We equip spectacle lens laboratories. We need a robotic loading unit that feeds two lens edgers from a tray line, so that nobody has to stand at them.

1. Build 60 a year. The maker is a small special-machine builder with drilling jigs, but no budget for moulds or dies.
2. Trays come from the right and leave to the left, 885 mm above the floor, up to 15 mm off line. Each is 250 x 200 x 64 mm, 76 mm over its end labels, and up to 1 kg loaded. It has a barcode and two lens seats, 116 mm apart and 42 mm behind its middle.
3. Each edger needs one job in work and one waiting. Other trays must be able to run through meanwhile.
4. If one edger is down, every waiting job must be able to go to the other.
5. A blocked lens weighs up to 0.2 kg. Finished lenses may be only 20 mm wide.
6. The unit carries both edgers. Each is 600 mm wide, 517 mm deep and 118 kg, on four 40 mm feet at 500 x 310 mm. Its window is 216 x 115 mm and starts 166 mm above the soles. The chuck's axis is 95 mm behind the front.
7. The edgers' screens start 394 mm above the soles and must stay in view and in reach.
8. Closed, the unit with its edgers fits a floor area of 2250 x 1300 mm.
9. Without edgers it weighs at most 220 kg and can be rolled into place.
10. Supply is 230 V, 300 W without the edgers, and air at 0.45 MPa.
11. Hands are kept out of moving parts on all sides. Opening the guard or pressing any stop button halts everything, edgers included. No lens may drop and nothing raised may sink.
12. Lenses come out dripping. Water must not reach live parts.
13. The electrics are serviced from the front.

# The design

**Where four trays can wait**

One job in work and one waiting per edger makes four held trays, with a free lane past them. The obvious answer is a siding beside the through lane. That adds at least one tray width, 200 mm. The layout I arrive at is already 1166 mm deep, so a siding would make it 1366 mm, against 1300 allowed. I therefore hold the trays above the lane. Four lifters take them off two narrow belts and raise them to 1018 mm. A passing tray reaches 885 + 76 = 961 mm, and the lowest screw heads under a raised tray are near 1013 mm, so about 52 mm stays free.

Each lifter is a cage of four extruded uprights that straddles the conveyor. It travels 165 mm, which takes its pads 32 mm below the belts. The pads catch the tray's foot outside the belts. Tapered pins centre the tray to 0.3 mm a side, and two low cones close it against two stops with 0.25 mm of play.

I estimate the cage at 4 kg. With a 1 kg tray that is about 50 N. A stepper giving 0.2 N m on a 10 mm lead screw lifts 2π x 0.2 x 0.9 / 0.010 = 113 N. A ball screw of that lead runs back under load, so the motor has a spring brake. Two 12 mm shafts with ball bushings guide the cage.

**One link and a long slide**

The trays' seats lie at y = 247 mm from the base's front, and the chucks at y = 605. A fixed column in front of each edger would have its chuck 175 mm away and its tray seats 210 to 285 mm away. It would need a second link and an elbow in the narrow space before the window, and it could not serve the other edger. I put both arms on one common track at y = 430 instead. Each then needs only a slide, a lift and one swinging link.

The link reaches 242 mm. It swings 49° one way to a seat and 46° the other way to a chuck. The window sets the limit. As the cup goes straight in, the 10 mm tube passes the window's side with about 6 mm to spare. A 260 mm arm would come in flatter and hit it. The lens turns 95° on the way, so the edger must turn its chuck to match.

With 1180 mm of travel, each arm reaches both chucks and all eight seats. The outermost seat on an arm's own side needs the arm folded back to 131°, within its ±135°, and its lens turns 177° on the way to the chuck.

Each carriage runs on two stainless profile rails, 114 mm apart, and has its own 16 x 32 ball screw. At 500 mm/s the screw turns 500 / 32 x 60 = 940 times a minute. I estimate that this long span allows 1400. A 16 mm lead would need 1875. The 0.48 N m servo gives 85 N through the screw. The moving mass is about 4 kg and the turning screw counts for 2 more, so 3 m/s² takes 18 N plus drag.

The lift is a stepper with a ball screw and brake. It gives 85 N against roughly 16 N of rising parts and lens. Its 80 mm range lets the tube enter the window with its upper side at 1122 mm, 13 mm under the top edge. For the swing, lens and hand have about 0.015 kg m² about the column. Reaching 180°/s in 0.1 s takes 0.47 N m. The motor gives 1.7 N m through a 4:1 toothed belt.

The arm is stainless tube, 10 mm outside and 6 mm inside. Under a 0.2 kg lens it droops 2 x 230³ / (3 x 193,000 x 427) = 0.1 mm. The bellows cup's 18 mm lip just fits on a 20 mm lens. At 0.8 bar of vacuum its 16 mm opening holds 201 mm² x 0.08 N/mm² = 16 N, eight times the lens's weight. A diamond pin in the column's head sets a removed hand back at its taught angle.

**Bringing trays in**

The entry guides flare 45 mm at 20°. With the 2 mm of side play they take a tray that comes 17 mm aside. Two jaws, moved by one pinion between two racks, stop the tray while its barcode is read. One 25 W gear motor drives both belts through a common shaft, at 0.15 m/s. Eight full trays dragging at 0.3 friction ask 24 N x 0.025 m = 0.6 N m, and the drive gives 1.7. The gear motor rides on the shaft, and rubber bushes take its torque, so it does not act as a third rigid bearing.

**Frame and processes**

At 60 a year, without moulds, the frame is sawn 6063 extrusion with tapped cores and slot nuts. Flat parts are laser-cut, mostly in 6061 where they carry mechanisms and in painted steel for panels and guides. Bearing seats are milled, turned or reamed in 6061. Parts that must line up are matched at assembly: each traverse rail is the jig for its own threads, the servo mounts and nut blocks are shimmed to the screws' tail blocks, and the conveyor's drive plates are reamed and dowelled with the shaft running free.

The edger table is a separate frame bolted to the base. Each edger foot brings about 290 N, which bends a table rail by roughly 39 N m between its supports. The rail stands on edge, 60 mm high. Its section modulus of some 7,000 mm³ keeps that under 6 MPa, and 6063-T6 yields near 170. Every foot sits in a cup with 0.2 mm of play around it, so the chuck stays where it was taught.

**Guard, water and wiring**

The edgers block access from behind, so the guard opens at the front. The lid folds forward onto the door, and the door folds down. Gas springs would need room beside the arms, so I use torque hinges. Three of 12 N m hold the lid's estimated 21 N m. Four of 14 N m hold the door, which asks 23 N m alone and 40 with the lid folded on it. For the last part of the door's swing the lid must first be slid off. Hinge friction leaves the acrylic lid slightly bent, so two magnets pull it down over the guard switches.

The guard switches and all stop buttons feed one safety relay. It cuts the drives through two contactors and opens both edgers' stop circuits. The vacuum stays on and the brakes close.

A stainless pan under the track catches drips. The electrics lie low in the base under a stainless roof whose eaves shed water outside the bay walls. The ejectors, which draw in water, sit outside the bay. Leads run through hoops on a harness rail, and a drag chain serves each carriage. The breaker has its own bracket, so the front panel lifts off over it and leaves an opening 710 mm wide and 510 mm high below the guard's sill.

**Assembly order**

The base comes first, then drip pan, electrics and air plate. The lifters and stopper are built onto the conveyor bed and go in with it, followed by the belt frame. The track arrives with both arms on it. Panels, table, operator box and guard follow, and the edgers are set down last. Then the axes are homed, arm lifts first, and the seats and chucks are taught.

**Check against the brief**

- **Volume and tooling:** met for most pieces by saw, laser, brake, mill and lathe with jigs. Gear teeth, welds, one hot-bent pane and the circuit board need other trades. The belt rails are plain 6061 bars milled to 14 x 31 mm: a slotted section of that size matches no stock profile and would need a die, and nothing would use the slots.
- **Tray line:** met. The belts run at 885 mm, the entry takes 17 mm of offset against 15 asked, and the lifters have force for 1 kg.
- **Four jobs held, others passing:** missed. While all four trays are fully raised, a passing tray has about 52 mm over it, but in the planned cycle the two inner trays sink by up to 133 mm while lenses are carried to the edgers. That shuts the lane, so through trays then have to wait at the entry. The cycle must keep them up and lower a tray only to exchange it; the lenses' way past raised trays has to be worked out.
- **Either edger for any job:** met in reach. The arms' passing moves are to be tested. A parked arm cannot use its full swing, because panes and tray pins are in the way, so the controller limits swing by track position and height.
- **Lens mass and width:** met for mass, with 16 N of hold. On a 20 mm lens the 18 mm lip leaves only 1 mm a side, so that pick-up is to be tested.
- **Edger fit:** met, with about 6 mm at the window's side. Teaching has to respect that.
- **Screens:** met for view. They start at 1248 mm and the lid's top is at 1206. The lid's handle is higher, but stands in the gap between the edgers. To touch a screen, the operator reaches about 0.55 m over the guard. Whether the shortest operators can is to be worked out; if not, a step has to be settled with the buyer.
- **Floor area:** met at 2036 x 1166 mm of 2250 x 1300, including the barcode reader and rear castors. The open door needs about half a metre of aisle.
- **Mass and moving:** met by estimate at 198 kg of 220; the first unit must be weighed. Four castors take the load when the feet are screwed up, about 50 kg each on average but more at the front, where most of the mass lies; their order must specify the load.
- **Power and air:** 300 W is to be tested as a running figure. The 24 V supply and two servos are rated 540 W together, so it can hold only if they don't all work at once. The cycle's power has to be added up, and the controller must stagger the axes where it passes 300 W. The ejectors run on 0.45 MPa.
- **Hands kept out:** missed at the two tray openings. Each is 240 to 286 mm wide and 136 mm high above the belts, and the belts' ends stand outside the guard. The line's own conveyor covers must close both off, and from below too: in front of the conveyor, up to 65 mm stay open between base rail and guard plate. Behind the conveyor, that gap would let a hand come up to a parked carriage, so a steel strip closes it at each end, but for 16 mm beside the conveyor's bed. A finger fits through there, so the line's covers must close that too. At the back, the drag chains' trough runs the whole way between the table's side beams, and its walls end 2 mm below the table's frame. A rear wall of 20 mm would leave a gap of 39 mm, through which the chains could be touched from under the table. Two slots are missed too. Between lid and edgers 510 - 492 = 18 mm stay open, with the arm's tube 84 mm below the lid's top, where ISO 13857 asks 120. Under each edger, 875 - 840 = 35 mm lead over the table's front rail to the chain brackets. A lip on the lid and a strip on that rail must close them.
- **Stopping:** met in the circuit. The lifters and arm lifts have brakes. A loaded lifter turns its screw with 50 x 0.010 / (2π) = 0.08 N m, an arm lift with 0.03; the brakes' torque isn't specified yet and must exceed that. Whether a stopped edger holds its own raised window shutter is to be tested. Stopping times are to be tested.
- **Guard hinges:** either lid or door could fall on someone. Two hinges would leave the lid only 3 N m in hand, and three would leave the door 2 with the lid on it. The third and the fourth bring that to 36 - 21 = 15 and 56 - 40 = 16 N m. Hinge wear is to be tested. The friction makes the lid hard to lift: it takes (36 + 21) / 0.51 = 112 N at the handle, and the magnets add up to 74 N until they let go. If that is too much at arm's length, the lid needs balanced hinges; the buyer must be asked. Whether the magnets hold it shut against that friction is to be tested. With the lid left upright, the door would ask at least 40 + 2 x 21 = 82 N m and fall, so a sign beside each of its screws says to fold the lid or slide it off first. A sign doesn't prevent the fall: a bolt must still be added that blocks the door under an upright lid.
- **Water:** met only by design. The electrics bay is roofed. The two 200 V servo motors lie uncovered on the track, so their cases, shafts and plugs are sealed to IP65. A drip test of bay and motors, with the lifters' unsealed 24 V ones under the conveyor, is still due. The track relies on stainless rails and wipers.
- **Front service:** met for the electrics bay. The mains inlet is at the back. Will a plug there do for the buyer?

**What comes next**

The model that follows has none of these yet. All hold up its release.

1. Settle the line's covers with the buyer.
2. Rewrite the lifter cycle.
3. Close the slots at lid and edgers, add the door's bolt and specify the brakes.

design.py (build123d, millimetres) builds the pieces and their assembly, and ends with product, the parts list, where each made piece names the folder of its shop programs. Its other words: bodies: what moves as one, the first standing still; joins: how the copies of a body hold; joints: a tree, each at 0 in the pose drawn; couples: gears, screws, belts and cables; cables: drawn only; order: each copy with the way it comes from, and how far; show: about six seconds of the product at work; carries: the load of its use; yearly: how many are made in a year; spec: the ratings, loads, sizes and flows of such a product; drives: what moves each axis; tools: tool points with their payload; tolerances: datums, sizes and fits that matter, by piece. Part 1 of 6:

FILE: design.py
"""Robotic loading cell for two spectacle lens edgers: one conveyor, four tray lifters and two suction arms on a common track."""
import functools
import math
from contextlib import contextmanager

from build123d import *


# x runs along the conveyor from the middle of the base, y back from the base's front face, z up from the floor.
O, X, Y, Z = Vector(0, 0, 0), Vector(1, 0, 0), Vector(0, 1, 0), Vector(0, 0, 1)
SIDES = (-1, 1)

# Metric fasteners and ball bearings
PITCH = {3: 0.5, 4: 0.7, 5: 0.8, 6: 1, 8: 1.25, 10: 1.5, 12: 1.75}
CLEAR = {3: 3.4, 4: 4.5, 5: 5.5, 6: 6.6, 8: 9, 12: 13}
KEY = {3: 2.5, 4: 3, 5: 4, 6: 5, 8: 6}
SCREWS = {"Cap": "ISO4762", "Button": "ISO7380", "Countersunk": "ISO10642", "Set": "ISO4026"}
BUTTON_HEAD = {3: 5.7, 4: 7.6, 5: 9.5, 6: 10.5, 8: 14}
WASHERS = {3: (3.2, 7, 0.5), 4: (4.3, 9, 0.8), 5: (5.3, 10, 1)}
SUNK_HEAD, LEAD_IN = 2.24, 0.5
PRESS, SEAT = 0.02, 0.01  # interference where a fit holds by itself, and where shoulders hold a bearing too
BEARINGS = {"608": (8, 22, 7, 12.5), "6900": (10, 22, 6, 13.8), "7000": (10, 26, 8, 15.1), "6804": (20, 32, 7, 23.8)}  # bore, outside, width, inner ring

# Materials and finishes
PROFILE, PLATE, BENT_ALU, STEEL, STAINLESS, TURNED_STAINLESS = "aluminium 6063-T6", "aluminium 6061-T6", "aluminium 5052-H32", "steel DC01", "stainless steel 304", "stainless steel 303"
SILVER, WHITE, BLACK, PALE, PINK, DARK = "anodised aluminium", "#eceef3 paint", "#121315 paint", "#d3d7da paint", "#b5647f anodised aluminium", "#45484a anodised aluminium"

# Slotted extrusion, 30 series: 8 mm slots, cores for M8
CELL, SLOT, LIP, SLOT_ROOM, SLOT_WALL, SLOT_DEPTH, CORE = 30, 8.2, 2, 16.5, 5.4, 9, 6.8
HALF, KEY_HOLE, CORE_TAP, CAP_T = CELL / 2, 6, 20, 3

# Base and edger table
BASE_X, BASE_Y, BASE_Z, DECK_Z = 800, 505, 90, 750
OPENING_X, END_RAIL_X, CROSSBAR_Z, FRONT_RAIL_Z = BASE_X - 2 * CELL, BASE_X - 3 * HALF, 415, 705
PANEL_Z = (BASE_Z + 2 * CELL, DECK_Z - 2 * CELL)
PANEL_T, PANEL_GAP, PANEL_SET, PANEL_SCREW = 1.5, 1, 3, 13
TOP_SCREW = 48  # the front panels' upper screws show below the guard's sill
TABLE_Y, TABLE_Z, TABLE_RAIL_Y, LEG_Z, STRETCHER_Z, BRACE_Z = 1022, 840, 585, 68, 640, 178
UNDER_TABLE, FOOT_PLATE_T, FOOT_STEM, CASTOR_STEM = TABLE_Z - 2 * CELL, 10, 25, 15
FRONT_FOOT, FRONT_CASTOR, MIDDLE_FOOT_X = (729, 46), (644, 68), 712
LEG_CASTOR_Z, LEG_CASTOR_D, LEG_CASTOR_W, LEG_CASTOR_TRAIL = 40, 62, 36, 54
CASTOR_Z, CASTOR_D, CASTOR_W, CASTOR_TRAIL = BASE_Z - FOOT_PLATE_T, 66, 62, 22
BREAKER, BREAKER_PLATE, BREAKER_CUT, BREAKER_SCREWS = (153, 238), (51, 121), (36, 84), 52
MAINS_INLET, PANEL_EARTH, FRONT_EARTH, POST_EARTH_Z = (640, 230), (590, 230), (90, 250), 560
GROMMET, HARNESS_HOLE, AIR_HOLE, AIR_TUBE_D = (120, 640), 38, (400, 366), 10
EDGER_X, EDGER_FEET_X, EDGER_FEET_Y, SEAT_H = 386, 250, (640, 950), 14
CONSOLE_POSTS_Y, CONSOLE_X, CONSOLE_Z, READER_RAIL_Y, READER_RAIL_X = (45, 333), (655, 800), (1148, 1197), 45, 1103

# Guard
GUARD_X, GUARD_Z, GUARD_TOP = 835, 660, 1206
POST_X, POST_TOP, END_RAIL_Z = GUARD_X - HALF, GUARD_TOP - CAP_T, 1036
DOOR_X, DOOR_Z, DOOR_RAIL_Z, PANE_T, PANE_ROOM = 800, (692, 1201), 954, 3, 1
LID_T, LID_Y, LID_NOTCH, LID_RAIL_Y, LID_SCREW_X = 5, (-26, 492), (648, 18, 356), 475, 725
HINGE_X, HINGE_W, HINGE_T, HINGE_BOLTS, KNUCKLE, HINGE_PIN, LID_BOLT_Y, HANDLE_X = 600, 44, 4, 13, 14, (8, 30), 30, 50
DOOR_HINGE_Z, CATCH_Z, DOOR_SWING, LID_SWING = DOOR_Z[0] - 1, 1081, 166, 266
DOUBLER_L, DOUBLER_Y, DOUBLER_T = 300, (4, 104), 10
MAGNET_D, MAGNET_H, MAGNET_STUD, MAGNET_X = 18, 6, 6, 16
GUARD_SWITCH, SWITCH_GAP, WELD_NUT_H, TIE_Z = (36, 9.5), 0.6, 6.5, TABLE_Z - HALF
REAR_PANE_Z, REAR_PANE_ROOM, MIDDLE_PANE_Z, MIDDLE_PANE_T, CORNER_PANE_X = (846, 1180), 3, (785, 1160), 8, 640
SHIELD_Z, SHIELD_STEP_Z, FRONT_SHIELD_Y, REAR_SHIELD_Y = (762, 1046), 930, (-26, 64, 88), (502, 350, 328)

# Conveyor; y is measured from its centre line
TRACK_Y, AXLES_X, AXLE_Z, BELT_Y, BELT_W, BELT_T = 205, (-903, 1097), 868, 71, 10, 1
IDLER_D, PULLEY_W, DRIVE_D, DRIVE = 32, 12, 50, (925, 790)
BELT_Z = AXLE_Z + IDLER_D / 2 + BELT_T
SNUBS_X, SNUB_Z = [DRIVE[0] + s * ((DRIVE_D + IDLER_D) / 2 + BELT_T) for s in SIDES], AXLE_Z - IDLER_D - BELT_T
RAIL_Y, SIDE_T = (64, 78), 6
RAIL_Z, SIDE_Y = AXLE_Z, RAIL_Y[1] + SIDE_T
RAIL_X, BED_X, BED_T, BED_H, SKID_X, SKID_T = (AXLES_X[0] + 20, AXLES_X[1] - 20), (-830, 854), 3, 28, (-835, 1036), 4
SUPPORT_T = 4
BED_Y = RAIL_Y[1] + SUPPORT_T + BED_T
SUPPORTS = {"Wide support": ((-790, 0, 772), 56, (-18, 18)), "Narrow support": ((-386, 386), 20, (0,))}  # places, width, screws
BED_SCREW_Z, END_SCREWS, DRIVE_PLATE_X, DRIVE_SCREWS_X = DECK_Z + 18, (30, 46), (858, 1036), (880, 1015)
GEARBOX_Y, GEARBOX_SCREWS, COVER_X, COVER_Z, COVER_SCREWS = (0, 40), [(1005, 772), (1005, 808)], (856, 1088), (752, 850), [(872, 775), (1024, 836)]
RAIL_HOLE, DRIVE_DOWEL, DRIVE_DOWELS_X, TORQUE_BUSH = 5, (4, 24), (892, 1003), (12, 18)
PULLEY_SCREW_Y, OUTPUT_SCREW_Y, FLAT_R, FLAT_W = BELT_Y - 11, -5, 5, 12
GUIDE_SCREWS, GUIDE_Y, GUIDE_Z, DECK_TOP = [(900, 859), (995, 859)], 102, (852, 872, 902), 11
ENTRY_GUIDE_X, ENTRY_FLARE, SIDE_GUIDE_Z, SIDE_FLARE, FLARE_ANGLE = (860, 1036, 1062), 45, (858, 877), 10, 20

# Entry stopper
STOPPER_X, JAW_TRAVEL, JAW_Y, JAW_Z, JAW_W, PIN_Y, JAW_SHAFTS_Z = 825, 20, (31, 86, 117), (784.5, 818, 833), 40, 107, (799, 820)
CASE_W, CASE_L, CASE_WAY, CASE_Z, RACK_SCREWS_Y = 52, 146, 38, (DECK_Z + BED_T, 766, 784), (-52, -40)
JAW_SHAFT_D, JAW_SHAFTS_L, JAW_BUSH, BRIDGE_T = 7.97, (170, 100), (10, 12), 20
MODULE, PINION_TEETH, BACKLASH, RACK_Z, RACK_RELIEF = 1, 18, 0.1, 773, -32

# Tray lifters, drawn at the top of their stroke
LIFTERS_X, LIFT_STROKE, PAD_Z, PAD_Y, PAD_X, BAR_T, BAR_H = (-546, -226, 226, 546), 165, 1018, 83, 72, 3, 28
UPRIGHT, CAGE_Z, CAGE_T, TRAY_PIN, TRAY_STOP = (128, 130), 735, 6, (90, 106.3), (131, 89)
SHAFT_Y, SHAFT_D, BOSS_D, BOSS_Z, SOLE_Z, SOLE_T, HOUSING_H, LIFT_LEAD = 65, 12, 28, 824, 505, 8, 48, 10
FORK, FLANGE_SCREWS, EYE_Y = (0, 35), 16, -42
TRAY_L, TRAY_W, TRAY_H, TRAY_FOOT, ENTRY_TRAY_X = 250, 200, 64, 11, 968
NEMA_17, NEMA_HOLES, NEMA_PILOT, NEMA_TAP = 42, 31, 22, 4.5

# Track and arms. The left arm is described, from its column's axis; the right one is the same, turned half round about the track's middle.
ARM_Y, PARK_X, TRAVERSE, TRAVERSE_LEAD = 430, -713, 1180, 32
SLAB_W, SLAB_T, GUIDE_RAIL_Y, GUIDE_RAIL_L, SPINDLE_Y, SPINDLE_Z = 142, 10, 57, 1470, -21, 782
SLAB_Z = DECK_Z + SLAB_T
TAIL_X, MOUNT_X, MOUNT_L, KEEPER_GAP, RUNNER_X, SHIM_T = (-745, -733), 530, 63, 0.5, 30, 1
COUPLING_X, COUPLING_L, SERVO_LEAD_X = 25, 26, 715
MGN12 = dict(rail=(12, 8), block=(27, 45, 13), steel=32.4, holes=20, tap=3.5, pitch=25, bolt_hole=3.5)
CARRIAGE_Z, CARRIAGE_T, CHAIN_Y, CHAIN_TAIL_X, CHAIN_INLET_X = 805, 10, (522, 549), -86, -130
PAN_X, PAN_Y, PAN_Z, DRAIN = 695, (353, BASE_Y - CELL), (678, 693, 715), (-100, 380)
HOOD_X, HOOD_Y, HOOD_Z, HOOD_T, COLLAR_D, COLLAR_H = (-35, 45, 95), 66, (990, 1007), 1.5, 38, 25
ARM_LIFT, ARM_LEAD, SWING = (-10, 70), 10, 135
TOWER_Y, TOWER_X, TOWER_TOP, TOWER_RAIL_X, SHELF_Z, SHELF_T, SHELF_GROOVE, ACTUATOR_X = (-43.5, -35.5), (8, 91), 985, 34, 875, 8, 1, 70
SLIDE_Z, SLIDE_BOSS, SWING_MOTOR, SWING_TEETH = (863, 900, 910), ((-21, 48), (-22.5, 19.5)), (20, 41.4), (20, 80)
VANE_Z, VANE_T, VANE_R, STOP_R, BELT_SETTING, COLUMN_KEY, KEY_DEPTH = 912, 2, 32, 19.5, 1.5, (6, 16), 3.5
PULLEY_Z = VANE_Z + VANE_T
COLUMN_D, COLUMN_Z, ARM_Z, ARM_D, ARM_L, REACH, CRANK_D, CRANK_DROP, CRANK_R = 25, (863.5, PULLEY_Z + 18, 1052), 1062, 10, 198, 242, 6, 14, 12
HEAD_TOP, SPIGOT_D, SPIGOT_L, CRANK_WALL = 1078, 12, 18, 1.5
DOWEL, HEAD_DOWEL, CRANK_PIN_D, CRANK_PINS_X = (3, 12), Vector(0, -9.25), 2, (192, 237.5)
DIAMOND_SEAT = DOWEL[0] + 0.03  # room for retaining compound

# Edgers; y is measured from an edger's front, x from its middle
EDGER_W, EDGER_D, EDGER_Y, EDGER_Z, EDGER_R, SEAM = 600, 517, 510, (875, 1465), 30, 1.5
SCREEN, WINDOW, SILL = (215, (1248, 1408)), (216, (1020, 1135)), (534, (917, 989))  # width, heights
SHUTTER, SHUTTER_Y, SHUTTER_STROKE, CHAMBER_FRONT = (228, (890, 1015)), (5, 7.2), 125, 9
CHAMBER_Y, CHAMBER_Z, CHUCK_Y, CHUCK_Z = 190, (1000, 1190), 95, (1030, 1145)
EDGER_STOP, EDGER_HANDLE, FANS, FAN, FAN_T = (-197, 1360), (237, 1196), [(140, 1215), (425, 985)], 100, 14
TOWER, TOWER_D, TOWER_FOOT, TIER_Z, TIER_H = (-212, 458), 41, 15, 1591, 35.5

# Operator box, reader and air inlet
BUTTON_HOLE, STOP_BUTTON, SELECTOR, PUSH_BUTTONS, KEYPAD = 22.3, (745, 78), (684, 78), [(774, 114), (774, 298)], ((680, 785), (134, 280))
INDEX_R, INDEX_ANGLES, INDEX_HOLE = 30, (-40, 0, 40), 6
READER_X, STAND_Z, STAND_T = 1030, (702, 920), 2
REGULATOR, REGULATOR_W, REGULATOR_Z = (878, 243), 70, (87, 335, 410, 510)

# Electrics, in a roofed bay low in the entry end of the base
GEAR_X, GEAR_Y, GEAR_T, WALL_T, ROOF_Z, ROOF_EAVE = (56, 714), (8, 497), 4, 2, 352, 20
GLANDS_Y, HARNESS_Z, BEND, EARTH_STUDS = (195, 255, 315, 375), 320, 4, [(672, 470 - 15 * k) for k in range(7)]
DUCT_Y, DUCT_Z, HOOP, HOOPS_X, CLIP, CLIPS_Z = 430, CROSSBAR_Z + HALF, (46, 46), (170, 410, 650), (26, 7), (850, 1050)
AIR_PLATE_Y, AIR_PLATE_T = (120, 375), 3
BOARD, BOARD_L, BOARD_W, BOARD_T, STANDOFF, PLUG_PITCH = (420, 100), 160, 100, 1.6, 10, 16
GEAR_Z = PANEL_Z[0] + GEAR_T


# ---------------------------------------------------------------- Pieces: the list, and features that many share
PIECES, MAKERS = {}, {}


def enter(name, entry):
    def keep(maker):
        PIECES[name], MAKERS[name] = entry, functools.cache(maker)
        return MAKERS[name]
    return keep


def made(name, material, finish, **more):
    return enter(name, {"folder": name.lower().replace(" ", "_"), "material": material, "finish": finish, **more})


def bought(name, sold_as, finish, grams, **more):
    return enter(name, {"bought": sold_as, "finish": finish, "grams": grams, **more})


def threads(d, starts, way, length, male=False, pitch=None):
    return [{"male": male, "d": d, "pitch": pitch or PITCH[d], "from": list(Vector(p)), "to": list(Vector(p) + way * length)} for p in starts]


def grid(xs, ys, zs):
    return [Vector(x, y, z) for x in xs for y in ys for z in zs]


def both(value):
    return (-value, value)


def block(xs, ys, zs, mode=Mode.ADD):
    with Locations(((xs[0] + xs[1]) / 2, (ys[0] + ys[1]) / 2, (zs[0] + zs[1]) / 2)):
        Box(abs(xs[1] - xs[0]), abs(ys[1] - ys[0]), abs(zs[1] - zs[0]), mode=mode)


def pegs(d, starts, way, length, mode=Mode.ADD):
    with Locations(*[Plane(Vector(p), z_dir=way) for p in starts]):
        Cylinder(d / 2, length, align=(Align.CENTER, Align.CENTER, Align.MIN), mode=mode)


def holes(d, starts, way, depth):
    pegs(d, starts, way, depth, Mode.SUBTRACT)


def blind_taps(d, starts, way, depth):
    """The thread at its major diameter, and the tap drill three pitches deeper."""
    holes(d, starts, way, depth)
    holes(round(d - PITCH[d] + 0.01, 1), starts, way, depth + 3 * PITCH[d])


def sunk_holes(d, starts, way, depth):
    holes(CLEAR[d], starts, way, depth)
    with Locations(*[Plane(Vector(p), z_dir=way) for p in starts]):
        Cone(SUNK_HEAD * d / 2, d / 2, (SUNK_HEAD - 1) * d / 2, align=(Align.CENTER, Align.CENTER, Align.MIN), mode=Mode.SUBTRACT)


def bores(d, starts, way, depth):
    """Bores that take a bearing, bush, shaft or pilot, with a lead-in."""
    holes(d, starts, way, depth)
    with Locations(*[Plane(Vector(p), z_dir=way) for p in starts]):
        Cone(d / 2 + LEAD_IN, d / 2, LEAD_IN, align=(Align.CENTER, Align.CENTER, Align.MIN), mode=Mode.SUBTRACT)


def outline(corners, plane=Plane.XY):
    """A sketch through corners (u, v), or (u, v, radius) where the corner is rounded."""
    with BuildSketch(plane) as sketch:
        with BuildLine():
            Polyline(*[c[:2] for c in corners], close=True)
        make_face()
        for u, v, radius in (c for c in corners if len(c) == 3):
            fillet(sketch.vertices().sort_by_distance((u, v, 0))[0], radius)
    return sketch.sketch


def oblong(us, vs, radius=0, plane=Plane.XY):
    return outline([(u, v, radius) if radius else (u, v) for u, v in ((us[0], vs[0]), (us[1], vs[0]), (us[1], vs[1]), (us[0], vs[1]))], plane)


def slotted(centres, length, width, angle=0, plane=Plane.XY):
    with BuildSketch(plane) as sketch:
        with Locations(*centres):
            SlotOverall(length, width, rotation=angle)
    return sketch.sketch


def folded(path, t, radius, plane):
    """The section of a bent sheet: path runs along one face and the metal lies to its left; radius is the inside of each bend."""
    points = [Vector(*p) for p in path]
    ways = [(b - a).normalized() for a, b in zip(points, points[1:])]
    near, far = [path[0]], [tuple(points[0] + Z.cross(ways[0]) * t)[:2]]
    for p, a, b in zip(points[1:], ways, ways[1:]):
        left, q = a.cross(b).Z > 0, p + Z.cross(a + b) * (t / (1 + a.dot(b)))
        near.append((p.X, p.Y, radius + t * left))
        far.append((q.X, q.Y, radius + t * (not left)))
    return outline([*near, path[-1], tuple(points[-1] + Z.cross(ways[-1]) * t)[:2], *far[::-1]], plane)


def spun(corners, mode=Mode.ADD):
    """Revolves (radius, z) corners about the z axis."""
    revolve(outline(corners, Plane.XZ), Axis.Z, mode=mode)


def sleeve(bore, d, z0, z1, edge=0.3):
    spun([(bore / 2 + edge, z0), (d / 2 - edge, z0), (d / 2, z0 + edge), (d / 2, z1 - edge), (d / 2 - edge, z1), (bore / 2 + edge, z1), (bore / 2, z1 - edge), (bore / 2, z0 + edge)])


def across_x(x):
    """The y-z plane at x; it faces +x."""
    return Plane.YZ.offset(x)


def across_y(y):
    """The x-z plane at y; it faces -y."""
    return Plane.XZ.offset(-y)


def level(z):
    return Plane.XY.offset(z)


# ---------------------------------------------------------------- Standard parts
def make_screw(kind, d, length):
    r, tip = d / 2, min(0.12 * d, 0.6)
    shank = [(0, -length), (r - tip, -length), (r, tip - length)]
    top, key = {"Cap": (d, KEY[d]), "Button": (0.55 * d, KEY.get(d - 1, 2 if d == 3 else 5)), "Countersunk": (0, KEY.get(d - 1, 2 if d == 3 else 5)), "Set": (0, d / 2)}[kind]
    cap, dome = {3: 2.75, 4: 3.5, 5: 4.25, 6: 5, 8: 6.5}[d], BUTTON_HEAD[d] / 2
    heads = {"Cap": [(r, 0), (cap, 0), (cap, 0.9 * d), (0.9 * cap, d)],
             "Button": [(r, 0), (dome, 0), (dome, 0.15 * top), (0.9 * dome, 0.4 * top), (0.42 * dome, top)],
             "Countersunk": [(r, (1 - SUNK_HEAD) * r), (SUNK_HEAD * r, 0)], "Set": [(r, 0)]}
    with BuildPart() as screw:
        spun([*shank, *heads[kind], (0, top)])
        with BuildSketch(level(top)):
            RegularPolygon(key / 2, 6, major_radius=False)
        extrude(amount=-0.45 * d, mode=Mode.SUBTRACT)
    return screw.part


def make_nut(d, flats, height):
    with BuildPart() as nut:
        with BuildSketch():
            RegularPolygon(flats / 2, 6, major_radius=False)
            Circle(d / 2, mode=Mode.SUBTRACT)
        extrude(amount=height)
    return nut.part


def make_nylon_nut(d, flats, height):
    with BuildPart() as nut:
        add(make_nut(d, flats, height))
        pegs(flats - 0.5, [(0, 0, height)], Z, 0.3 * d)
        holes(d, [O], Z, 2 * height)
    return nut.part


def make_ring(bore, d, width):
    with BuildPart() as ring:
        with BuildSketch():
            Circle(d / 2)
            Circle(bore / 2, mode=Mode.SUBTRACT)
        extrude(amount=width)
    return ring.part


def make_pin(d, length):
    with BuildPart() as pin:
        edge = min(0.1 * d, 0.5)
        spun([(0, 0), (d / 2 - edge, 0), (d / 2, edge), (d / 2, length - edge), (d / 2 - edge, length), (0, length)])
    return pin.part


def make_grommet(hole, t):
    r = hole / 2
    with BuildPart() as grommet:
        spun([(r - 1.5, -t - 1.5), (r + 1.5, -t - 1.5), (r + 1.5, -t), (r, -t), (r, 0), (r + 2, 0), (r + 2, 1.5), (r - 1.5, 1.5)])
    return grommet.part


def grommet(name, hole, t):
    bought(name, f"open grommet for a {hole} mm hole in {t} mm sheet", "black rubber", round(hole / 25, 1), material="rubber EPDM")(functools.partial(make_grommet, hole, t))


def standard(name, sold_as, maker, *sizes, **more):
    if name not in PIECES:
        enter(name, {"bought": sold_as, **more})(functools.partial(maker, *sizes))
    return name


# ---------------------------------------------------------------- Extrusions
def cores(wide, deep):
    return [((i - (wide - 1) / 2) * CELL, (j - (deep - 1) / 2) * CELL) for i in range(wide) for j in range(deep)]


@functools.cache
def section(wide, deep):
    """The slotted section of wide x deep cells."""
    floor = SLOT_ROOM / 2 - (SLOT_DEPTH - SLOT_WALL)
    side = [(HALF + 1, SLOT / 2), (HALF - LIP, SLOT / 2), (HALF - LIP, SLOT_ROOM / 2), (HALF - SLOT_WALL, SLOT_ROOM / 2), (HALF - SLOT_DEPTH, floor)]
    spots = cores(wide, deep)
    slots = [Location((x, y), turn) for x, y in spots for turn, (u, v) in zip((0, 90, 180, 270), ((1, 0), (0, 1), (-1, 0), (0, -1))) if (x + u * CELL, y + v * CELL) not in spots]
    waist = [(5.2, 13), (5.2, 8.3), (9, 4.5)]
    with BuildSketch() as sketch:
        RectangleRounded(wide * CELL, deep * CELL, 2)
        with Locations(*slots):
            Polygon(*[(u, -v) for u, v in side[::-1]], *side, align=None, mode=Mode.SUBTRACT)
        with Locations(*spots):
            Circle(CORE / 2, mode=Mode.SUBTRACT)
        with GridLocations(wide * CELL - 7, deep * CELL - 7, 2, 2):
            Circle(1.75, mode=Mode.SUBTRACT)
        if wide == 2:
            half = [*[(u, -v) for u, v in waist], *waist[::-1]]
            with Locations(*[Location((0, y)) for _, y in cores(1, deep)], *[Location((x, 0), 90) for x in both(HALF) if deep == 2]):
                Polygon(*half, *[(-u, -v) for u, v in half], align=None, mode=Mode.SUBTRACT)
        if deep == 2:
            Rectangle(20, 20, mode=Mode.SUBTRACT)
    return sketch.sketch


MEMBERS = {}


def member(name, cells, length, start=(), end=(), along_x=(), along_y=(), finish=SILVER):
    """Lists a sawn extrusion along z. start, end: the cores that are tapped M8; along_x (y, z), along_y (x, z): holes for the key that tightens a joint."""
    MEMBERS[name] = dict(cells=cells, length=length, start=start, end=end, along_x=along_x, along_y=along_y)
    made(name, PROFILE, finish)(functools.partial(make_member, name))


def make_member(name):
    m = MEMBERS[name]
    with BuildPart() as bar:
        extrude(section(*m["cells"]), m["length"])
        for spots, z, way in ((m["start"], 0, Z), (m["end"], m["length"], -Z)):
            if spots:
                holes(8, [(x, y, z) for x, y in spots], way, CORE_TAP)
        if m["along_x"]:
            holes(KEY_HOLE, [(-CELL, y, z) for y, z in m["along_x"]], X, 2 * CELL)
        if m["along_y"]:
            holes(KEY_HOLE, [(x, -CELL, z) for x, z in m["along_y"]], Y, 2 * CELL)
    return bar.part


ONE, TWO = cores(1, 1), cores(2, 1)
END_RAILS_Z = (BASE_Z + CELL, CROSSBAR_Z, DECK_Z - CELL)
END_KEYS = [(-HALF, z + k - BASE_Z) for z in END_RAILS_Z for k in both(HALF)]
CENTRE_KEYS = [(0, OPENING_X + k) for k in both(HALF)]
TABLE_X, SIDE_BEAM_Y = BASE_X - CELL, BASE_Y - CELL
BEARERS_X = [s * EDGER_X + k for s in SIDES for k in both(EDGER_FEET_X)]
member("Front post", (2, 1), DECK_Z - BASE_Z, along_x=[(0, HALF), (0, 3 * HALF), (0, FRONT_RAIL_Z - BASE_Z)], along_y=END_KEYS)
member("Rear post", (2, 1), UNDER_TABLE - BASE_Z, end=TWO[1:], along_x=[(0, z + k - BASE_Z) for z in END_RAILS_Z[::2] for k in both(HALF)], along_y=END_KEYS)
member("End rail", (2, 1), BASE_Y - 2 * CELL, TWO, TWO)
member("Entry rail", (2, 1), BASE_Y - 2 * CELL, TWO, TWO, along_x=[(0, y - CELL) for y in CONSOLE_POSTS_Y], along_y=[(HALF, READER_RAIL_Y - CELL)])
member("Console post", (1, 1), CONSOLE_Z[1] - 7 - DECK_Z, ONE)
member("Reader rail", (1, 1), READER_RAIL_X - BASE_X + CELL, ONE)
member("Bottom rail", (2, 1), 2 * OPENING_X, TWO, TWO, along_x=CENTRE_KEYS)
member("Front rail", (1, 1), 2 * OPENING_X, ONE, ONE, along_x=CENTRE_KEYS)
member("Rear rail", (2, 1), 2 * OPENING_X, TWO, TWO, along_x=CENTRE_KEYS, along_y=[(HALF, z) for _, z in CENTRE_KEYS])
member("Harness rail", (1, 1), 2 * OPENING_X)
member("Centre post", (2, 1), PANEL_Z[1] - PANEL_Z[0], TWO, TWO)
member("Middle beam", (2, 1), BASE_Y - CELL, end=TWO)
member("Side beam", (2, 1), TABLE_Y - SIDE_BEAM_Y, along_x=[(0, y - SIDE_BEAM_Y) for y in (BASE_Y - HALF, TABLE_Y - 3 * HALF, TABLE_Y - HALF)],
       along_y=[(k, y - SIDE_BEAM_Y) for y in (TABLE_RAIL_Y, TABLE_Y - HALF) for k in both(HALF)])
member("Table rail", (2, 1), 2 * TABLE_X, TWO, TWO, along_x=[(0, TABLE_X + k) for k in both(HALF)], along_y=[(HALF, TABLE_X + x) for x in BEARERS_X])
member("Edger bearer", (1, 1), TABLE_Y - 3 * HALF - TABLE_RAIL_Y, ONE, ONE)
member("Table leg", (2, 2), UNDER_TABLE - LEG_Z, cores(2, 2), [(HALF, k) for k in both(HALF)], along_x=[(y, STRETCHER_Z + k - LEG_Z) for y in both(HALF) for k in both(HALF)])
member("Centre leg", (2, 1), UNDER_TABLE - LEG_Z, TWO, TWO)
member("Stretcher", (2, 1), 2 * OPENING_X, TWO, TWO)
member("Guard post", (1, 1), POST_TOP - GUARD_Z, along_x=[(0, HALF)], along_y=[(0, z - GUARD_Z) for z in (END_RAIL_Z, POST_TOP - HALF)])
member("Guard rear post", (1, 1), POST_TOP - GUARD_Z, ONE, along_y=MEMBERS["Guard post"]["along_y"])
member("Guard end rail", (1, 1), BASE_Y - CELL, ONE, ONE)
member("Guard sill", (1, 1), 2 * (GUARD_X - CELL), ONE, ONE)
member("Door rail", (1, 1), 2 * DOOR_X, along_x=[(0, HALF), (0, 2 * DOOR_X - HALF)])
member("Door stile", (1, 1), DOOR_Z[1] - DOOR_Z[0] - 2 * CELL, ONE, ONE, along_x=[(0, DOOR_RAIL_Z - DOOR_Z[0] - CELL)])
member("Door mid rail", (1, 1), 2 * (DOOR_X - CELL), ONE, ONE)
member("Lid rail", (1, 1), 2 * DOOR_X)


def hammer():
    """The foot that drops into an 8 mm slot and turns under its lips; z = 0 is the extrusion's face."""
    with BuildSketch(level(-LIP)) as foot:
        Circle(7.5)
        Rectangle(16, 7.8, mode=Mode.INTERSECT)
    return foot.sketch


def make_slot_nut(d):
    with BuildPart() as nut:
        extrude(hammer(), -4)
        pegs(7.8, [(0, 0, -LIP)], Z, 1.5)
        holes(d, [O], -Z, SLOT_DEPTH)
    return nut.part


for size in (4, 5, 6):
    bought(f"Slot nut M{size}", f"serrated hammer nut M{size} with spring leaf, for 8 mm slots", "zinc steel", 3, material="steel", threads=threads(size, [(0, 0, -0.5)], -Z, 5.5))(functools.partial(make_slot_nut, size))
BLOCK_FACE = HALF - PANEL_SET - PANEL_T


@bought("Panel block", "quarter-turn panel fixing block M5 for 8 mm slots, serrated to earth the panel", "zinc", 30, material="zinc", threads=threads(5, [(BLOCK_FACE, 0, PANEL_SCREW)], -X, 12))
def make_panel_block():
    with BuildPart() as part:
        with BuildSketch():
            Circle(12.5)
            Rectangle(2 * BLOCK_FACE, CELL, mode=Mode.INTERSECT)
        extrude(amount=PANEL_SCREW + 7)
        pegs(7.8, [O], -Z, LIP)
        extrude(hammer(), -4)
        holes(5, [(BLOCK_FACE, 0, PANEL_SCREW)], -X, 12)
    return part.part


@bought("End cap", "end cap for 30 x 30 extrusion, with ribbed peg", "black plastic", 3, material="PA6")
def make_end_cap():
    with BuildPart() as cap:
        extrude(oblong(both(HALF), both(HALF), 2), CAP_T)
        pegs(CORE + 0.08, [O], -Z, 7)
    return cap.part


@bought("Wide end cap", "end cap for 30 x 60 extrusion, with ribbed pegs", "black plastic", 6, material="PA6")
def make_wide_end_cap():
    with BuildPart() as cap:
        extrude(oblong(both(CELL), both(HALF), 2), CAP_T)
        pegs(CORE + 0.08, TWO, -Z, 7)
    return cap.part


HOOP_FOOT, HOOP_SCREW, HOOP_SEAT = 6, 12, 3


def make_hoop(width, height, wall=2):
    """It opens to take the leads, which run along y, over the sunk head of its screw."""
    with BuildPart() as hoop:
        extrude(oblong(both(width / 2 + wall), (0, HOOP_FOOT + height + wall), wall, Plane.XZ) - oblong(both(width / 2), (HOOP_FOOT, HOOP_FOOT + height), 1, Plane.XZ), 6, both=True)
        block(both(7), (0, HOOP_SCREW + 7), (0, HOOP_FOOT))
        holes(CLEAR[5], [Y * HOOP_SCREW], Z, HOOP_FOOT)
        holes(10.5, [Y * HOOP_SCREW + Z * HOOP_SEAT], Z, HOOP_FOOT)
    return hoop.part


for name, size, grams in (("Cable hoop", HOOP, 7), ("Cable clip", CLIP, 3)):
    bought(name, f"screw-on cable holder {size[0]} x {size[1]}, for M5", "black plastic", grams, material="PA6")(functools.partial(make_hoop, *size))


@bought("Corner bracket", "die-cast corner bracket 35 x 28 for 30 series extrusion", "aluminium", 22, material="aluminium A380")
def make_corner_bracket():
    with BuildPart() as part:
        extrude(outline([(0, 0), (35, 0), (35, 5), (5, 35), (0, 35)], Plane.XZ), 14, both=True)
        block((4, 36), both(11), (4, 36), Mode.SUBTRACT)
        holes(CLEAR[6], [(HALF, 0, 0)], Z, 4)
        holes(CLEAR[6], [(0, 0, HALF)], X, 4)
    return part.part


# ---------------------------------------------------------------- Feet, castors and panels
def make_foot(plate_z):
    top = plate_z + FOOT_STEM
    with BuildPart() as foot:
        spun([(0, 0), (28, 0), (28, 5), (24, 10), (11, 15), (6, 15), (6, top), (0, top)])
        with BuildSketch(level(15)):
            RegularPolygon(8.5, 6, major_radius=False)
        extrude(amount=8)
        with BuildSketch(level(plate_z)):
            RegularPolygon(9, 6, major_radius=False)
        extrude(amount=-6)
    return foot.part


for name, z in (("Levelling foot", CASTOR_Z), ("Table foot", LEG_Z - FOOT_PLATE_T), ("Castor foot", LEG_CASTOR_Z)):
    bought(name, f"levelling foot 56 x M12 with lock nut, set to {z}", "chrome", 160 + z, material="steel", threads=threads(12, [(0, 0, z)], Z, FOOT_STEM, male=True))(functools.partial(make_foot, z))


@bought("Castor", "twin-wheel swivel castor 66, stem M12", "black plastic", 330, material="PA6", threads=threads(12, [(0, 0, CASTOR_Z)], Z, CASTOR_STEM, male=True))
def make_castor():
    hub = CASTOR_D / 2 + 2
    with BuildPart() as castor:
        for s in SIDES:
            pegs(CASTOR_D, [(s * 7, CASTOR_TRAIL, hub)], s * X, CASTOR_W / 2 - 7)
        fillet(castor.edges().filter_by(GeomType.CIRCLE), 3)
        pegs(CASTOR_D - 2, [(-7, CASTOR_TRAIL, hub)], X, 14)
        pegs(13.6, [(0, 0, hub)], Z, CASTOR_Z - hub - 6)
        pegs(22, [(0, 0, CASTOR_Z)], -Z, 8)
        pegs(12, [(0, 0, CASTOR_Z)], Z, CASTOR_STEM)
    return castor.part


CORNER_SCREWS = [(685, HALF), (END_RAIL_X, 70)]


@made("Corner plate", "mild steel S235", "zinc steel")
def make_corner_plate():
    """Carries a front foot and castor; it is turned over for the left corner."""
    with BuildPart() as plate:
        extrude(outline([(626, 22, 3), (660, 4, 3), (768, 4, 3), (768, 86, 3), (626, 86, 3)]), FOOT_PLATE_T)
        holes(12, [FRONT_FOOT, FRONT_CASTOR], Z, FOOT_PLATE_T)
        holes(CLEAR[6], CORNER_SCREWS, Z, FOOT_PLATE_T)
    return plate.part


FOOT_OFFSET = CELL - 2


def make_foot_plate(screw):
    with BuildPart() as plate:
        extrude(oblong(both(CELL - 3), (-HALF + 2, FOOT_OFFSET + HALF), 3), FOOT_PLATE_T)
        holes(12, [(0, FOOT_OFFSET)], Z, FOOT_PLATE_T)
        holes(CLEAR[screw], TWO, Z, FOOT_PLATE_T)
    return plate.part


for name, screw in (("Foot plate", 8), ("Base foot plate", 6)):
    made(name, "mild steel S235", "zinc steel")(functools.partial(make_foot_plate, screw))

LEG_CASTOR_SCREWS = grid(both(HALF * math.sqrt(2)), [0], [LEG_Z - 8])


@bought("Leg castor", "castor 62 with a seat for an M12 levelling foot, for 60 x 60 extrusion", "black plastic", 380, material="aluminium", threads=threads(12, [(0, 0, LEG_CASTOR_Z)], Z, LEG_Z - LEG_CASTOR_Z))
def make_leg_castor():
    """Its foot screws up by 8, into the hollow of the leg; the wheel takes the load after 2."""
    with BuildPart() as castor:
        pegs(LEG_CASTOR_D, [(-LEG_CASTOR_W / 2, LEG_CASTOR_TRAIL, LEG_CASTOR_D / 2 + 2)], X, LEG_CASTOR_W)
        fillet(castor.edges().filter_by(GeomType.CIRCLE), 6)
        spun([(0, LEG_CASTOR_Z), (CELL, LEG_CASTOR_Z, 5), (CELL, LEG_Z), (0, LEG_Z)])
        holes(12, [(0, 0, LEG_CASTOR_Z)], Z, LEG_Z - LEG_CASTOR_Z)
        holes(CLEAR[8], LEG_CASTOR_SCREWS, Z, 8)
        holes(14, LEG_CASTOR_SCREWS, -Z, LEG_Z)
    return castor.part


BRACE_Y, BRACE_T = (SIDE_BEAM_Y, TABLE_Y - CELL), 3


@made("Table brace", STAINLESS, "stainless steel")
def make_table_brace():
    """Ties the leg to the base; its front end turns in against the back of the post."""
    length = BRACE_Y[1] - BASE_Y
    with BuildPart() as brace:
        extrude(folded([(CELL - 2, BRACE_T), (0, BRACE_T), (0, length)], BRACE_T, 4, Plane.XY), CELL, both=True)
        holes(CLEAR[6], grid([-BRACE_T], [length - HALF], both(HALF)), X, BRACE_T)
        holes(CLEAR[6], grid([HALF], [0], both(HALF)), Y, BRACE_T)
    return brace.part


FRONT_OPENING = (OPENING_X - CELL, PANEL_Z[1] - PANEL_Z[0])
END_OPENINGS = {"Upper end panel": (CROSSBAR_Z + CELL, PANEL_Z[1]), "Lower end panel": (PANEL_Z[0], CROSSBAR_Z - CELL)}
END_OPENING_Y = BASE_Y - 2 * CELL
PANEL_MIDDLE = ((OPENING_X + CELL) / 2, sum(PANEL_Z) / 2)


def panel_screws(w, h):
    return grid(both(w / 2 - PANEL_SCREW), (PANEL_SCREW - h / 2, h / 2 - (TOP_SCREW if (w, h) == FRONT_OPENING else PANEL_SCREW)), [0])


def panel(w, h):
    """A flat panel for an opening of w x h, with a screw hole at each corner."""
    extrude(oblong(both(w / 2 - PANEL_GAP), both(h / 2 - PANEL_GAP), 1.5), PANEL_T)
    holes(CLEAR[5], panel_screws(w, h), Z, PANEL_T)


@made("Plain panel", STEEL, BLACK)
def make_plain_panel():
    with BuildPart() as part:
        panel(*FRONT_OPENING)
    return part.part


@made("Breaker panel", STEEL, BLACK)
def make_breaker_panel():
    """It lifts off over the breaker, on its earth lead alone."""
    u, v = BREAKER[0] - PANEL_MIDDLE[0], BREAKER[1] - PANEL_MIDDLE[1]
    with BuildPart() as part:
        panel(*FRONT_OPENING)
        extrude(oblong(*[[at + k for k in both(size / 2 + PANEL_GAP)] for at, size in zip((u, v), BREAKER_PLATE)], 2), PANEL_T, mode=Mode.SUBTRACT)
        holes(4, [Vector(FRONT_EARTH) - Vector(PANEL_MIDDLE)], Z, PANEL_T)
    return part.part


@made("Vent panel", STEEL, BLACK)
def make_vent_panel():
    """It stays on, with the mains inlet and the leads to arms and edgers; the bay is reached from the front."""
    with BuildPart() as part:
        panel(*FRONT_OPENING)
        extrude(slotted([(u, v + 12 * k) for u in (-90, 30, 150) for v in (-240, -125) for k in range(4)], 100, 5), PANEL_T, mode=Mode.SUBTRACT)
        holes(16.2, [(PANEL_MIDDLE[0] - MAINS_INLET[0], MAINS_INLET[1] - PANEL_MIDDLE[1])], Z, PANEL_T)
        holes(HARNESS_HOLE, [(PANEL_MIDDLE[0] - GROMMET[0], GROMMET[1] - PANEL_MIDDLE[1])], Z, PANEL_T)
        holes(CLEAR[4], [(PANEL_MIDDLE[0] - PANEL_EARTH[0], PANEL_EARTH[1] - PANEL_MIDDLE[1])], Z, PANEL_T)
    return part.part


def make_end_panel(zs, air=False):
    with BuildPart() as part:
        panel(END_OPENING_Y, zs[1] - zs[0])
        if air:
            holes(AIR_TUBE_D + 3, [(AIR_HOLE[0] - BASE_Y / 2, AIR_HOLE[1] - sum(zs) / 2)], Z, PANEL_T)
    return part.part


for name, zs in END_OPENINGS.items():
    made(name, STEEL, BLACK)(functools.partial(make_end_panel, zs))
made("Air end panel", STEEL, BLACK)(functools.partial(make_end_panel, END_OPENINGS["Lower end panel"], True))


@made("Edger seat", PLATE, SILVER)
def make_edger_seat():
    """A cup that keeps an edger's foot, and so its chuck, at the taught place."""
    with BuildPart() as seat:
        spun([(3.3, 0), (24.5, 0), (25, 0.5), (25, SEAT_H + 3.5), (24.5, SEAT_H + 4), (21, SEAT_H + 4), (20.2, SEAT_H + 3.2), (20.2, SEAT_H), (6, SEAT_H), (6, 6), (3.3, 6)])
    return seat.part


# ---------------------------------------------------------------- Guard
TAB_T, TAB_W, TAB_SCREWS = 3, 24, (-22, -48)


def make_guard_bracket(reach, d, width=TAB_W):
    with BuildPart() as part:
        extrude(folded([(0, -60), (0, 0), (reach + 10, 0)][::-1], TAB_T, 3, Plane.YZ), width / 2, both=True)
        holes(CLEAR[6], grid([0], [0], TAB_SCREWS), Y, TAB_T)
        holes(CLEAR[d], [(0, reach, 0)], -Z, TAB_T)
    return part.part


made("Sill bracket", STEEL, WHITE)(functools.partial(make_guard_bracket, HALF, 6))
made("Post bracket", STEEL, WHITE)(functools.partial(make_guard_bracket, POST_X - BASE_X, 8))
made("Post tie", "mild steel S235", WHITE)(functools.partial(make_guard_bracket, POST_X - BASE_X, 6, CELL - 2))


def make_pane(w, h):
    """It stands on the floor of the lower slot, and has room to grow in the other three."""
    deep = SLOT_DEPTH - PANE_ROOM
    with BuildPart() as pane:
        extrude(oblong(both(w / 2 + deep), both(h / 2)) + oblong(both(w / 2), (-h / 2 - SLOT_DEPTH, h / 2 + deep)), PANE_T)
    return pane.part


PANES = {"Lower door pane": (DOOR_Z[0] + CELL, DOOR_RAIL_Z - HALF), "Upper door pane": (DOOR_RAIL_Z + HALF, DOOR_Z[1] - CELL)}
END_PANE_Z = (END_RAIL_Z + HALF, POST_TOP - CELL)
for name, zs in PANES.items():
    made(name, "acrylic", "clear")(functools.partial(make_pane, 2 * (DOOR_X - CELL), zs[1] - zs[0]))
END_WINDOW = (BASE_Y - CELL, END_PANE_Z[1] - END_PANE_Z[0])


@made("End pane", "acrylic", "clear")
def make_end_pane():
    with BuildPart() as pane:
        extrude(oblong(*[both(size / 2 - PANE_ROOM) for size in END_WINDOW], 2), PANE_T)
        holes(CLEAR[6], panel_screws(*END_WINDOW), Z, PANE_T)
    return pane.part


REAR_PANE_SCREWS = grid([0], (-130, 0, 130), [0])
MIDDLE_PANE_SCREWS = grid(both(55), [TABLE_RAIL_Y + HALF], (UNDER_TABLE + HALF, TABLE_Z - HALF))
CORNER_PANE_SCREWS = [(BASE_X - HALF, 540), (720, TABLE_RAIL_Y)]


@made("Rear pane", "acrylic", "clear")
def make_rear_pane():
    """Keeps hands out between a rear post, at x = 0, and the edger."""
    with BuildPart() as pane:
        extrude(oblong((-HALF, POST_X - EDGER_X - EDGER_W / 2 - REAR_PANE_ROOM), both((REAR_PANE_Z[1] - REAR_PANE_Z[0]) / 2), 3), LID_T)
        holes(CLEAR[6], REAR_PANE_SCREWS, Z, LID_T)
    return pane.part


@made("Middle pane", "acrylic", "clear")
def make_middle_pane():
    """Keeps hands out between the edgers, from behind and from above: its roof reaches round their corners to the lid, and is notched for their fans."""
    room, t, (low, fans), back, front = REAR_PANE_ROOM, MIDDLE_PANE_T, MIDDLE_PANE_Z, TABLE_RAIL_Y + HALF, LID_Y[1] + 4
    half, wing = EDGER_X - EDGER_W / 2 - room, EDGER_X - EDGER_W / 2 + EDGER_R
    with BuildPart() as pane:
        extrude(folded([(front, GUARD_TOP - t), (back, GUARD_TOP - t), (back, low)], t, 2 * t, Plane.YZ), wing, both=True)
        for s in SIDES:
            extrude(outline([(s * half, EDGER_Y - room, EDGER_R + room), (s * 2 * wing, EDGER_Y - room), (s * 2 * wing, back + t), (s * half, back + t)]), GUARD_TOP, dir=Z, mode=Mode.SUBTRACT)
            block((s * (half - FAN_T), s * wing), (back - 2 * t - 4, back + t), (fans, GUARD_TOP), Mode.SUBTRACT)
        holes(CLEAR[6], MIDDLE_PANE_SCREWS, Y, t)
    return pane.part


@made("Corner pane", "acrylic", "clear")
def make_corner_pane():
    """Lies on the table behind a rear pane, and shuts the way in under it; it is turned over for the left corner."""
    with BuildPart() as pane:
        extrude(oblong((CORNER_PANE_X, BASE_X), (BASE_Y + LID_T + 1, TABLE_RAIL_Y + HALF), 3), LID_T)
        holes(CLEAR[6], CORNER_PANE_SCREWS, Z, LID_T)
    return pane.part


@bought("Glazing strip", "glazing wedge strip for 8 mm slots and 3 mm panes", "light grey rubber", 31, material="rubber EPDM")
def make_glazing_strip():
    """It is squeezed into the slot behind the pane, and hooks under the slot's lip."""
    w, squeeze = SLOT - PANE_T, 0.7
    with BuildPart() as strip:
        extrude(outline([(-squeeze, 1), (0, -LIP - 2), (w, -LIP - 2), (w + 1, -LIP), (w, -LIP), (w, 0), (w + 1.5, 0), (w, 1)], Plane.YZ), DOOR_X - CELL, both=True)
    return strip.part


LID_HINGES_X = (-HINGE_X, 0, HINGE_X)
LID_BOLTS = grid([x + HINGE_W / 2 + k for x in LID_HINGES_X for k in both(HINGE_BOLTS)], [LID_BOLT_Y], [0])


@made("Lid", "acrylic", "clear")
def make_lid():
    x, (y0, y1), (notch, n0, n1) = DOOR_X + CAP_T, LID_Y, LID_NOTCH
    with BuildPart() as lid:
        extrude(outline([(-x, y0, 3), (x, y0, 3), (x, n0, 3), (notch, n0, 8), (notch, n1, 8), (x, n1, 3), (x, y1, 3), (-x, y1, 3)]), LID_T)
        holes(CLEAR[6], LID_BOLTS + grid([*both(LID_SCREW_X), *both(HANDLE_X)], [LID_RAIL_Y], [0]), Z, LID_T)
    return lid.part


@made("Lid doubler", "acrylic", "clear")
def make_lid_doubler():
    """Cemented under the lid, it spreads a hinge's torque, so that the sheet stays under 7 MPa."""
    with BuildPart() as doubler:
        extrude(oblong((HINGE_W / 2 - DOUBLER_L, HINGE_W / 2), DOUBLER_Y, 10), DOUBLER_T)
        holes(CLEAR[6], grid(both(HINGE_BOLTS), [LID_BOLT_Y], [0]), Z, DOUBLER_T)
    return doubler.part


K = KNUCKLE / 2
LID_AXIS = Vector(0, -CELL - K, GUARD_TOP + HINGE_T / 2)
LID_DROP = DOOR_Z[1] - HALF - LID_AXIS.Z
DOOR_HINGE, LID_HINGE = "stainless one-way torque hinge 44 x 46, 14 N m against opening", "stainless lift-off torque hinge 88, 12 N m"


def make_leaf(side):
    """A door hinge's leaf about the x axis: the lower one has the two end knuckles, the upper one the middle knuckle and the pin."""
    third, pin = HINGE_W / 6, HINGE_PIN[0]
    with BuildPart() as leaf:
        block(both(HINGE_W / 2), (K - HINGE_T, K), (0, side * 23))
        pegs(KNUCKLE, [(-HINGE_W / 2, 0, 0)], X, HINGE_W)
        if side < 0:
            holes(KNUCKLE + 3, [(-third - 0.1, 0, 0)], X, 2 * third + 0.2)
            holes(pin + 0.1, [(-HINGE_W / 2, 0, 0)], X, HINGE_W)
        else:
            holes(KNUCKLE + 3, [(-HINGE_W / 2, 0, 0), (third, 0, 0)], X, HINGE_W / 2 - third)
            pegs(pin, [(-HINGE_W / 2, 0, 0)], X, HINGE_W)
        holes(CLEAR[5], grid(both(HINGE_BOLTS), [K], [side * 16]), -Y, HINGE_T)
    return leaf.part


for name, side, grams in (("Sill leaf", -1, 50), ("Door leaf", 1, 60)):
    bought(name, DOOR_HINGE, "#e4e6e8 paint", grams, material=STAINLESS)(functools.partial(make_leaf, side))


@bought("Lid hinge base", LID_HINGE, "#e4e6e8 paint", 100, material=STAINLESS)
def make_lid_hinge_base():
    with BuildPart() as base:
        block((-HINGE_W, -0.1), (K - HINGE_T, K), (LID_DROP - 13, 0))
        pegs(KNUCKLE, [(-HINGE_W, 0, 0)], X, HINGE_W)
        pegs(HINGE_PIN[0], [O], X, HINGE_PIN[1])
        holes(CLEAR[5], grid([k - HINGE_W / 2 for k in both(HINGE_BOLTS)], [K], [LID_DROP]), -Y, HINGE_T)
    return base.part

@bought("Lid hinge strap", LID_HINGE, "#e4e6e8 paint", 135, material=STAINLESS)
def make_lid_hinge_strap():
    reach = LID_BOLT_Y - LID_AXIS.Y
    with BuildPart() as strap:
        block((0.1, HINGE_W), (0, reach + 10), both(HINGE_T / 2))
        pegs(KNUCKLE, [(0.1, 0, 0)], X, HINGE_W - 0.1)
        holes(HINGE_PIN[0] - PRESS, [O], X, HINGE_PIN[1] + 2)
        holes(CLEAR[5], grid([k + HINGE_W / 2 for k in both(HINGE_BOLTS)], [reach], [HINGE_T / 2]), -Z, HINGE_T)
    return strap.part


@bought("Lid handle", "bow handle 100 centres, counterbored for M5", "black plastic", 45, material="PA6")
def make_lid_handle():
    with BuildPart() as handle:
        extrude(outline([(-57, 0), (-43, 0), (-43, 24, 3), (43, 24, 3), (43, 0), (57, 0), (57, 36, 5), (-57, 36, 5)], Plane.XZ), 8, both=True)
        holes(CLEAR[5], grid(both(HANDLE_X), [0], [0]), Z, 8)
        holes(9.5, grid(both(HANDLE_X), [0], [8]), Z, 30)
    return handle.part


@made("Door catch", STEEL, WHITE)
def make_door_catch():
    """On the door's stile; it reaches round the corner post, to which one screw locks it."""
    with BuildPart() as catch:
        extrude(folded([(0, CELL - 2), (0, 0), (-61, 0)], PANEL_T, 1.5, Plane.XY), 22, both=True)
        holes(CLEAR[5], grid([DOOR_X - HALF - GUARD_X], [0], both(11)), -Y, PANEL_T)
        holes(CLEAR[5], [(0, HALF)], X, PANEL_T)
    return catch.part


SIGN_X = 710


@bought("Door sign", "self-adhesive sign 100 x 50: fold the lid onto the door or slide it off before you open the door", "#f0c81c plastic", 3, material="PET")
def make_door_sign():
    """On the upper pane, beside each of the door's screws."""
    with BuildPart() as sign:
        extrude(oblong(both(50), both(25), 3), 0.5)
    return sign.part


@made("Lid rest", STEEL, WHITE)
def make_lid_rest():
    """On the inner face of a rear post; the magnet under the lid's rail lands on it and holds there, with one of the rail's lips over the guard switch."""
    with BuildPart() as rest:
        extrude(folded([(52, 0), (0, 0), (0, -58)], TAB_T, 3, Plane.XZ), 28, both=True)
        holes(CLEAR[6], grid([0], both(LID_RAIL_Y - BASE_Y + HALF), TAB_SCREWS), X, TAB_T)
        holes(10.5, [GUARD_SWITCH], -Z, TAB_T)
    return rest.part


@bought("Lid magnet", f"rubber-jacketed pot magnet {MAGNET_D} x {MAGNET_H} with stud M4 x {MAGNET_STUD}, 37 N", "black rubber", 9, material="steel", threads=threads(4, [O], -Z, MAGNET_STUD, male=True))
def make_lid_magnet():
    """The lid's catch and buffer in one: it keeps the rail down on its rest against the spring of the sheet, which the hinges' friction leaves bent."""
    with BuildPart() as magnet:
        spun([(0, 0), (MAGNET_D / 2, 0), (MAGNET_D / 2, MAGNET_H, 1), (0, MAGNET_H)])
        pegs(4, [O], -Z, MAGNET_STUD)
    return magnet.part


bought("Weld nut", "hexagon weld nut DIN 929 M8 x 1", "steel", 5.5, material="steel", threads=threads(8, [O], Z, WELD_NUT_H, pitch=1))(functools.partial(make_nut, 8, 14, WELD_NUT_H))


def shield_screws(ys):
    outer = -HALF if ys[0] < 0 else BASE_Y - HALF
    return [(outer, SHIELD_Z[0] + 12), (outer, END_RAIL_Z), (ys[2] + math.copysign(12, ys[0] - ys[2]), END_RAIL_Z)]


def make_shield(ys):
    """An end plate beside the tray's way: y along x and z along y; it serves both ends of the guard."""
    (outer, low, high), (z0, z1) = ys, SHIELD_Z
    with BuildPart() as plate:
        extrude(outline([(outer, z0, 3), (low, z0, 3), (low, SHIELD_STEP_Z, 1), (high, SHIELD_STEP_Z, 3), (high, z1, 3), (outer, z1, 3)]), PANEL_T)
        holes(CLEAR[5], shield_screws(ys), Z, PANEL_T)
    return plate.part


made("Front shield", STEEL, WHITE)(functools.partial(make_shield, FRONT_SHIELD_Y))
made("Rear shield", STEEL, WHITE)(functools.partial(make_shield, REAR_SHIELD_Y))
STRIP_Y = (306, BASE_Y - CELL - 2)
STRIP_SCREWS_Y = (STRIP_Y[0] + HALF, STRIP_Y[1] - HALF)


@made("End strip", STEEL, WHITE)
def make_end_strip():
    """Shuts the way up between an end rail, at x = 0, and the rear shield; its lip stands inside the shield."""
    reach, middle = GUARD_X - TABLE_X - 3, sum(STRIP_Y) / 2
    with BuildPart() as strip:
        extrude(folded([(reach, 20), (reach, 0), (0, 0), (0, -26)], PANEL_T, PANEL_T, Plane.XZ), STRIP_Y[1] - middle, both=True)
        holes(CLEAR[5], grid([0], [y - middle for y in STRIP_SCREWS_Y], [-HALF]), X, PANEL_T)
    return strip.part


# ---------------------------------------------------------------- Motors and sensors that several axes share
MOTOR_HOLES = grid(both(NEMA_HOLES / 2), both(NEMA_HOLES / 2), [0])
SOCKET_Y, SOCKET_Z, SOCKETS = NEMA_17 / 2 + 2, 6.5, {}


def octagon(size, cut, plane=Plane.XY):
    a, b = size / 2, size / 2 - cut
    return outline([(a, -b), (a, b), (b, a), (-b, a), (-a, b), (-a, -b), (-b, -a), (b, -a)], plane)


def socket(end):
    """The keyed socket for a motor's or brake's lead, on the +y side above the end of its case."""
    face, z = NEMA_17 / 2, end + SOCKET_Z
    block(both(8), (face, face + 6), (z - 4.5, z + 4.5))
    block(both(6.5), (face + 2, face + 6), (z - 3, z + 3), Mode.SUBTRACT)
    block(both(2), (face + 2, face + 6), (z, z + 3.7), Mode.SUBTRACT)


def make_stator(length):
    """A NEMA 17 stepper: its face is z = 0 and its shaft points up."""
    with BuildPart() as case:
        extrude(octagon(NEMA_17, 4), -length)
        socket(-length)
        pegs(NEMA_PILOT, [O], Z, 2)
        holes(9, [(0, 0, 2)], -Z, length + 2)
        holes(22.4, [(0, 0, -7)], -Z, length - 14)
        holes(3, MOTOR_HOLES, -Z, NEMA_TAP)
    return case.part


def make_rotor(length, shaft, d=5):
    with BuildPart() as rotor:
        spun([(0, -length + 1), (4.45, -length + 1), (4.45, -length + 7.1), (11, -length + 7.1), (11, -7.1), (4.45, -7.1), (4.45, 1), (d / 2, 1), (d / 2, shaft), (0, shaft)])
    return rotor.part


def make_brake(length, height):
    with BuildPart() as brake:
        extrude(octagon(NEMA_17, 6, level(-length)), -height)
        socket(-length - height)
        holes(26, [(0, 0, -length)], -Z, height - 8)
    return brake.part


def stepper(name, sold_as, length, shaft, grams, brake=0, d=5):
    SOCKETS[name] = [Vector(0, SOCKET_Y, SOCKET_Z - end) for end in (length, length + brake)]
    bought(f"{name} stator", sold_as, "black paint", round(0.75 * grams), material="steel", threads=threads(3, MOTOR_HOLES, -Z, NEMA_TAP))(functools.partial(make_stator, length))
    bought(f"{name} rotor", sold_as, "steel", round(0.25 * grams), material="steel")(functools.partial(make_rotor, length, shaft, d))
    if brake:
        bought(f"{name} brake", sold_as, "aluminium", 150, material="steel")(functools.partial(make_brake, length, brake))


stepper("Lifter", "stepper motor NEMA 17 x 48, 24 V 1.7 A 0.45 N m, with spring brake 24 V 3 W", 48, 15, 360, 30)
stepper("Stopper", "stepper motor NEMA 17 x 34, 24 V 1.2 A 0.26 N m", 34, 28, 230)


CLAMP_Z, CLAMP_OFFSET = 4, {"Lifter": 5.5, "Traverse": 6.5}


def make_coupling(shafts, d, length, offset):
    """The heads of its two clamp screws face +x, offset from the axis."""
    with BuildPart() as coupling:
        pegs(d, [O], Z, length)
        holes(shafts[0], [O], Z, length / 2)
        holes(shafts[1], [(0, 0, length)], -Z, length / 2)
        holes(4.5, grid([d / 2], [offset], (CLAMP_Z, length - CLAMP_Z)), -X, d / 2 - 4)
        for z in (length / 3, 2 * length / 3):
            spun([(d / 2 - 2, z - 0.4), (d, z - 0.4), (d, z + 0.4), (d / 2 - 2, z + 0.4)], Mode.SUBTRACT)
    return coupling.part


bought("Lifter coupling", "clamp-type slit coupling 18 x 23, bores 5 and 6", "aluminium", 14, material="aluminium")(functools.partial(make_coupling, (5, 6), 18, 23, CLAMP_OFFSET["Lifter"]))
for size, flats in ((8, 13), (10, 16)):
    bought(f"Bearing nut M{size}", f"self-locking bearing nut M{size} x 1, with spring ring", "steel", size - 5, material="steel", threads=threads(size, [O], Z, size / 2, pitch=1))(
        functools.partial(make_nut, size, flats, size / 2))
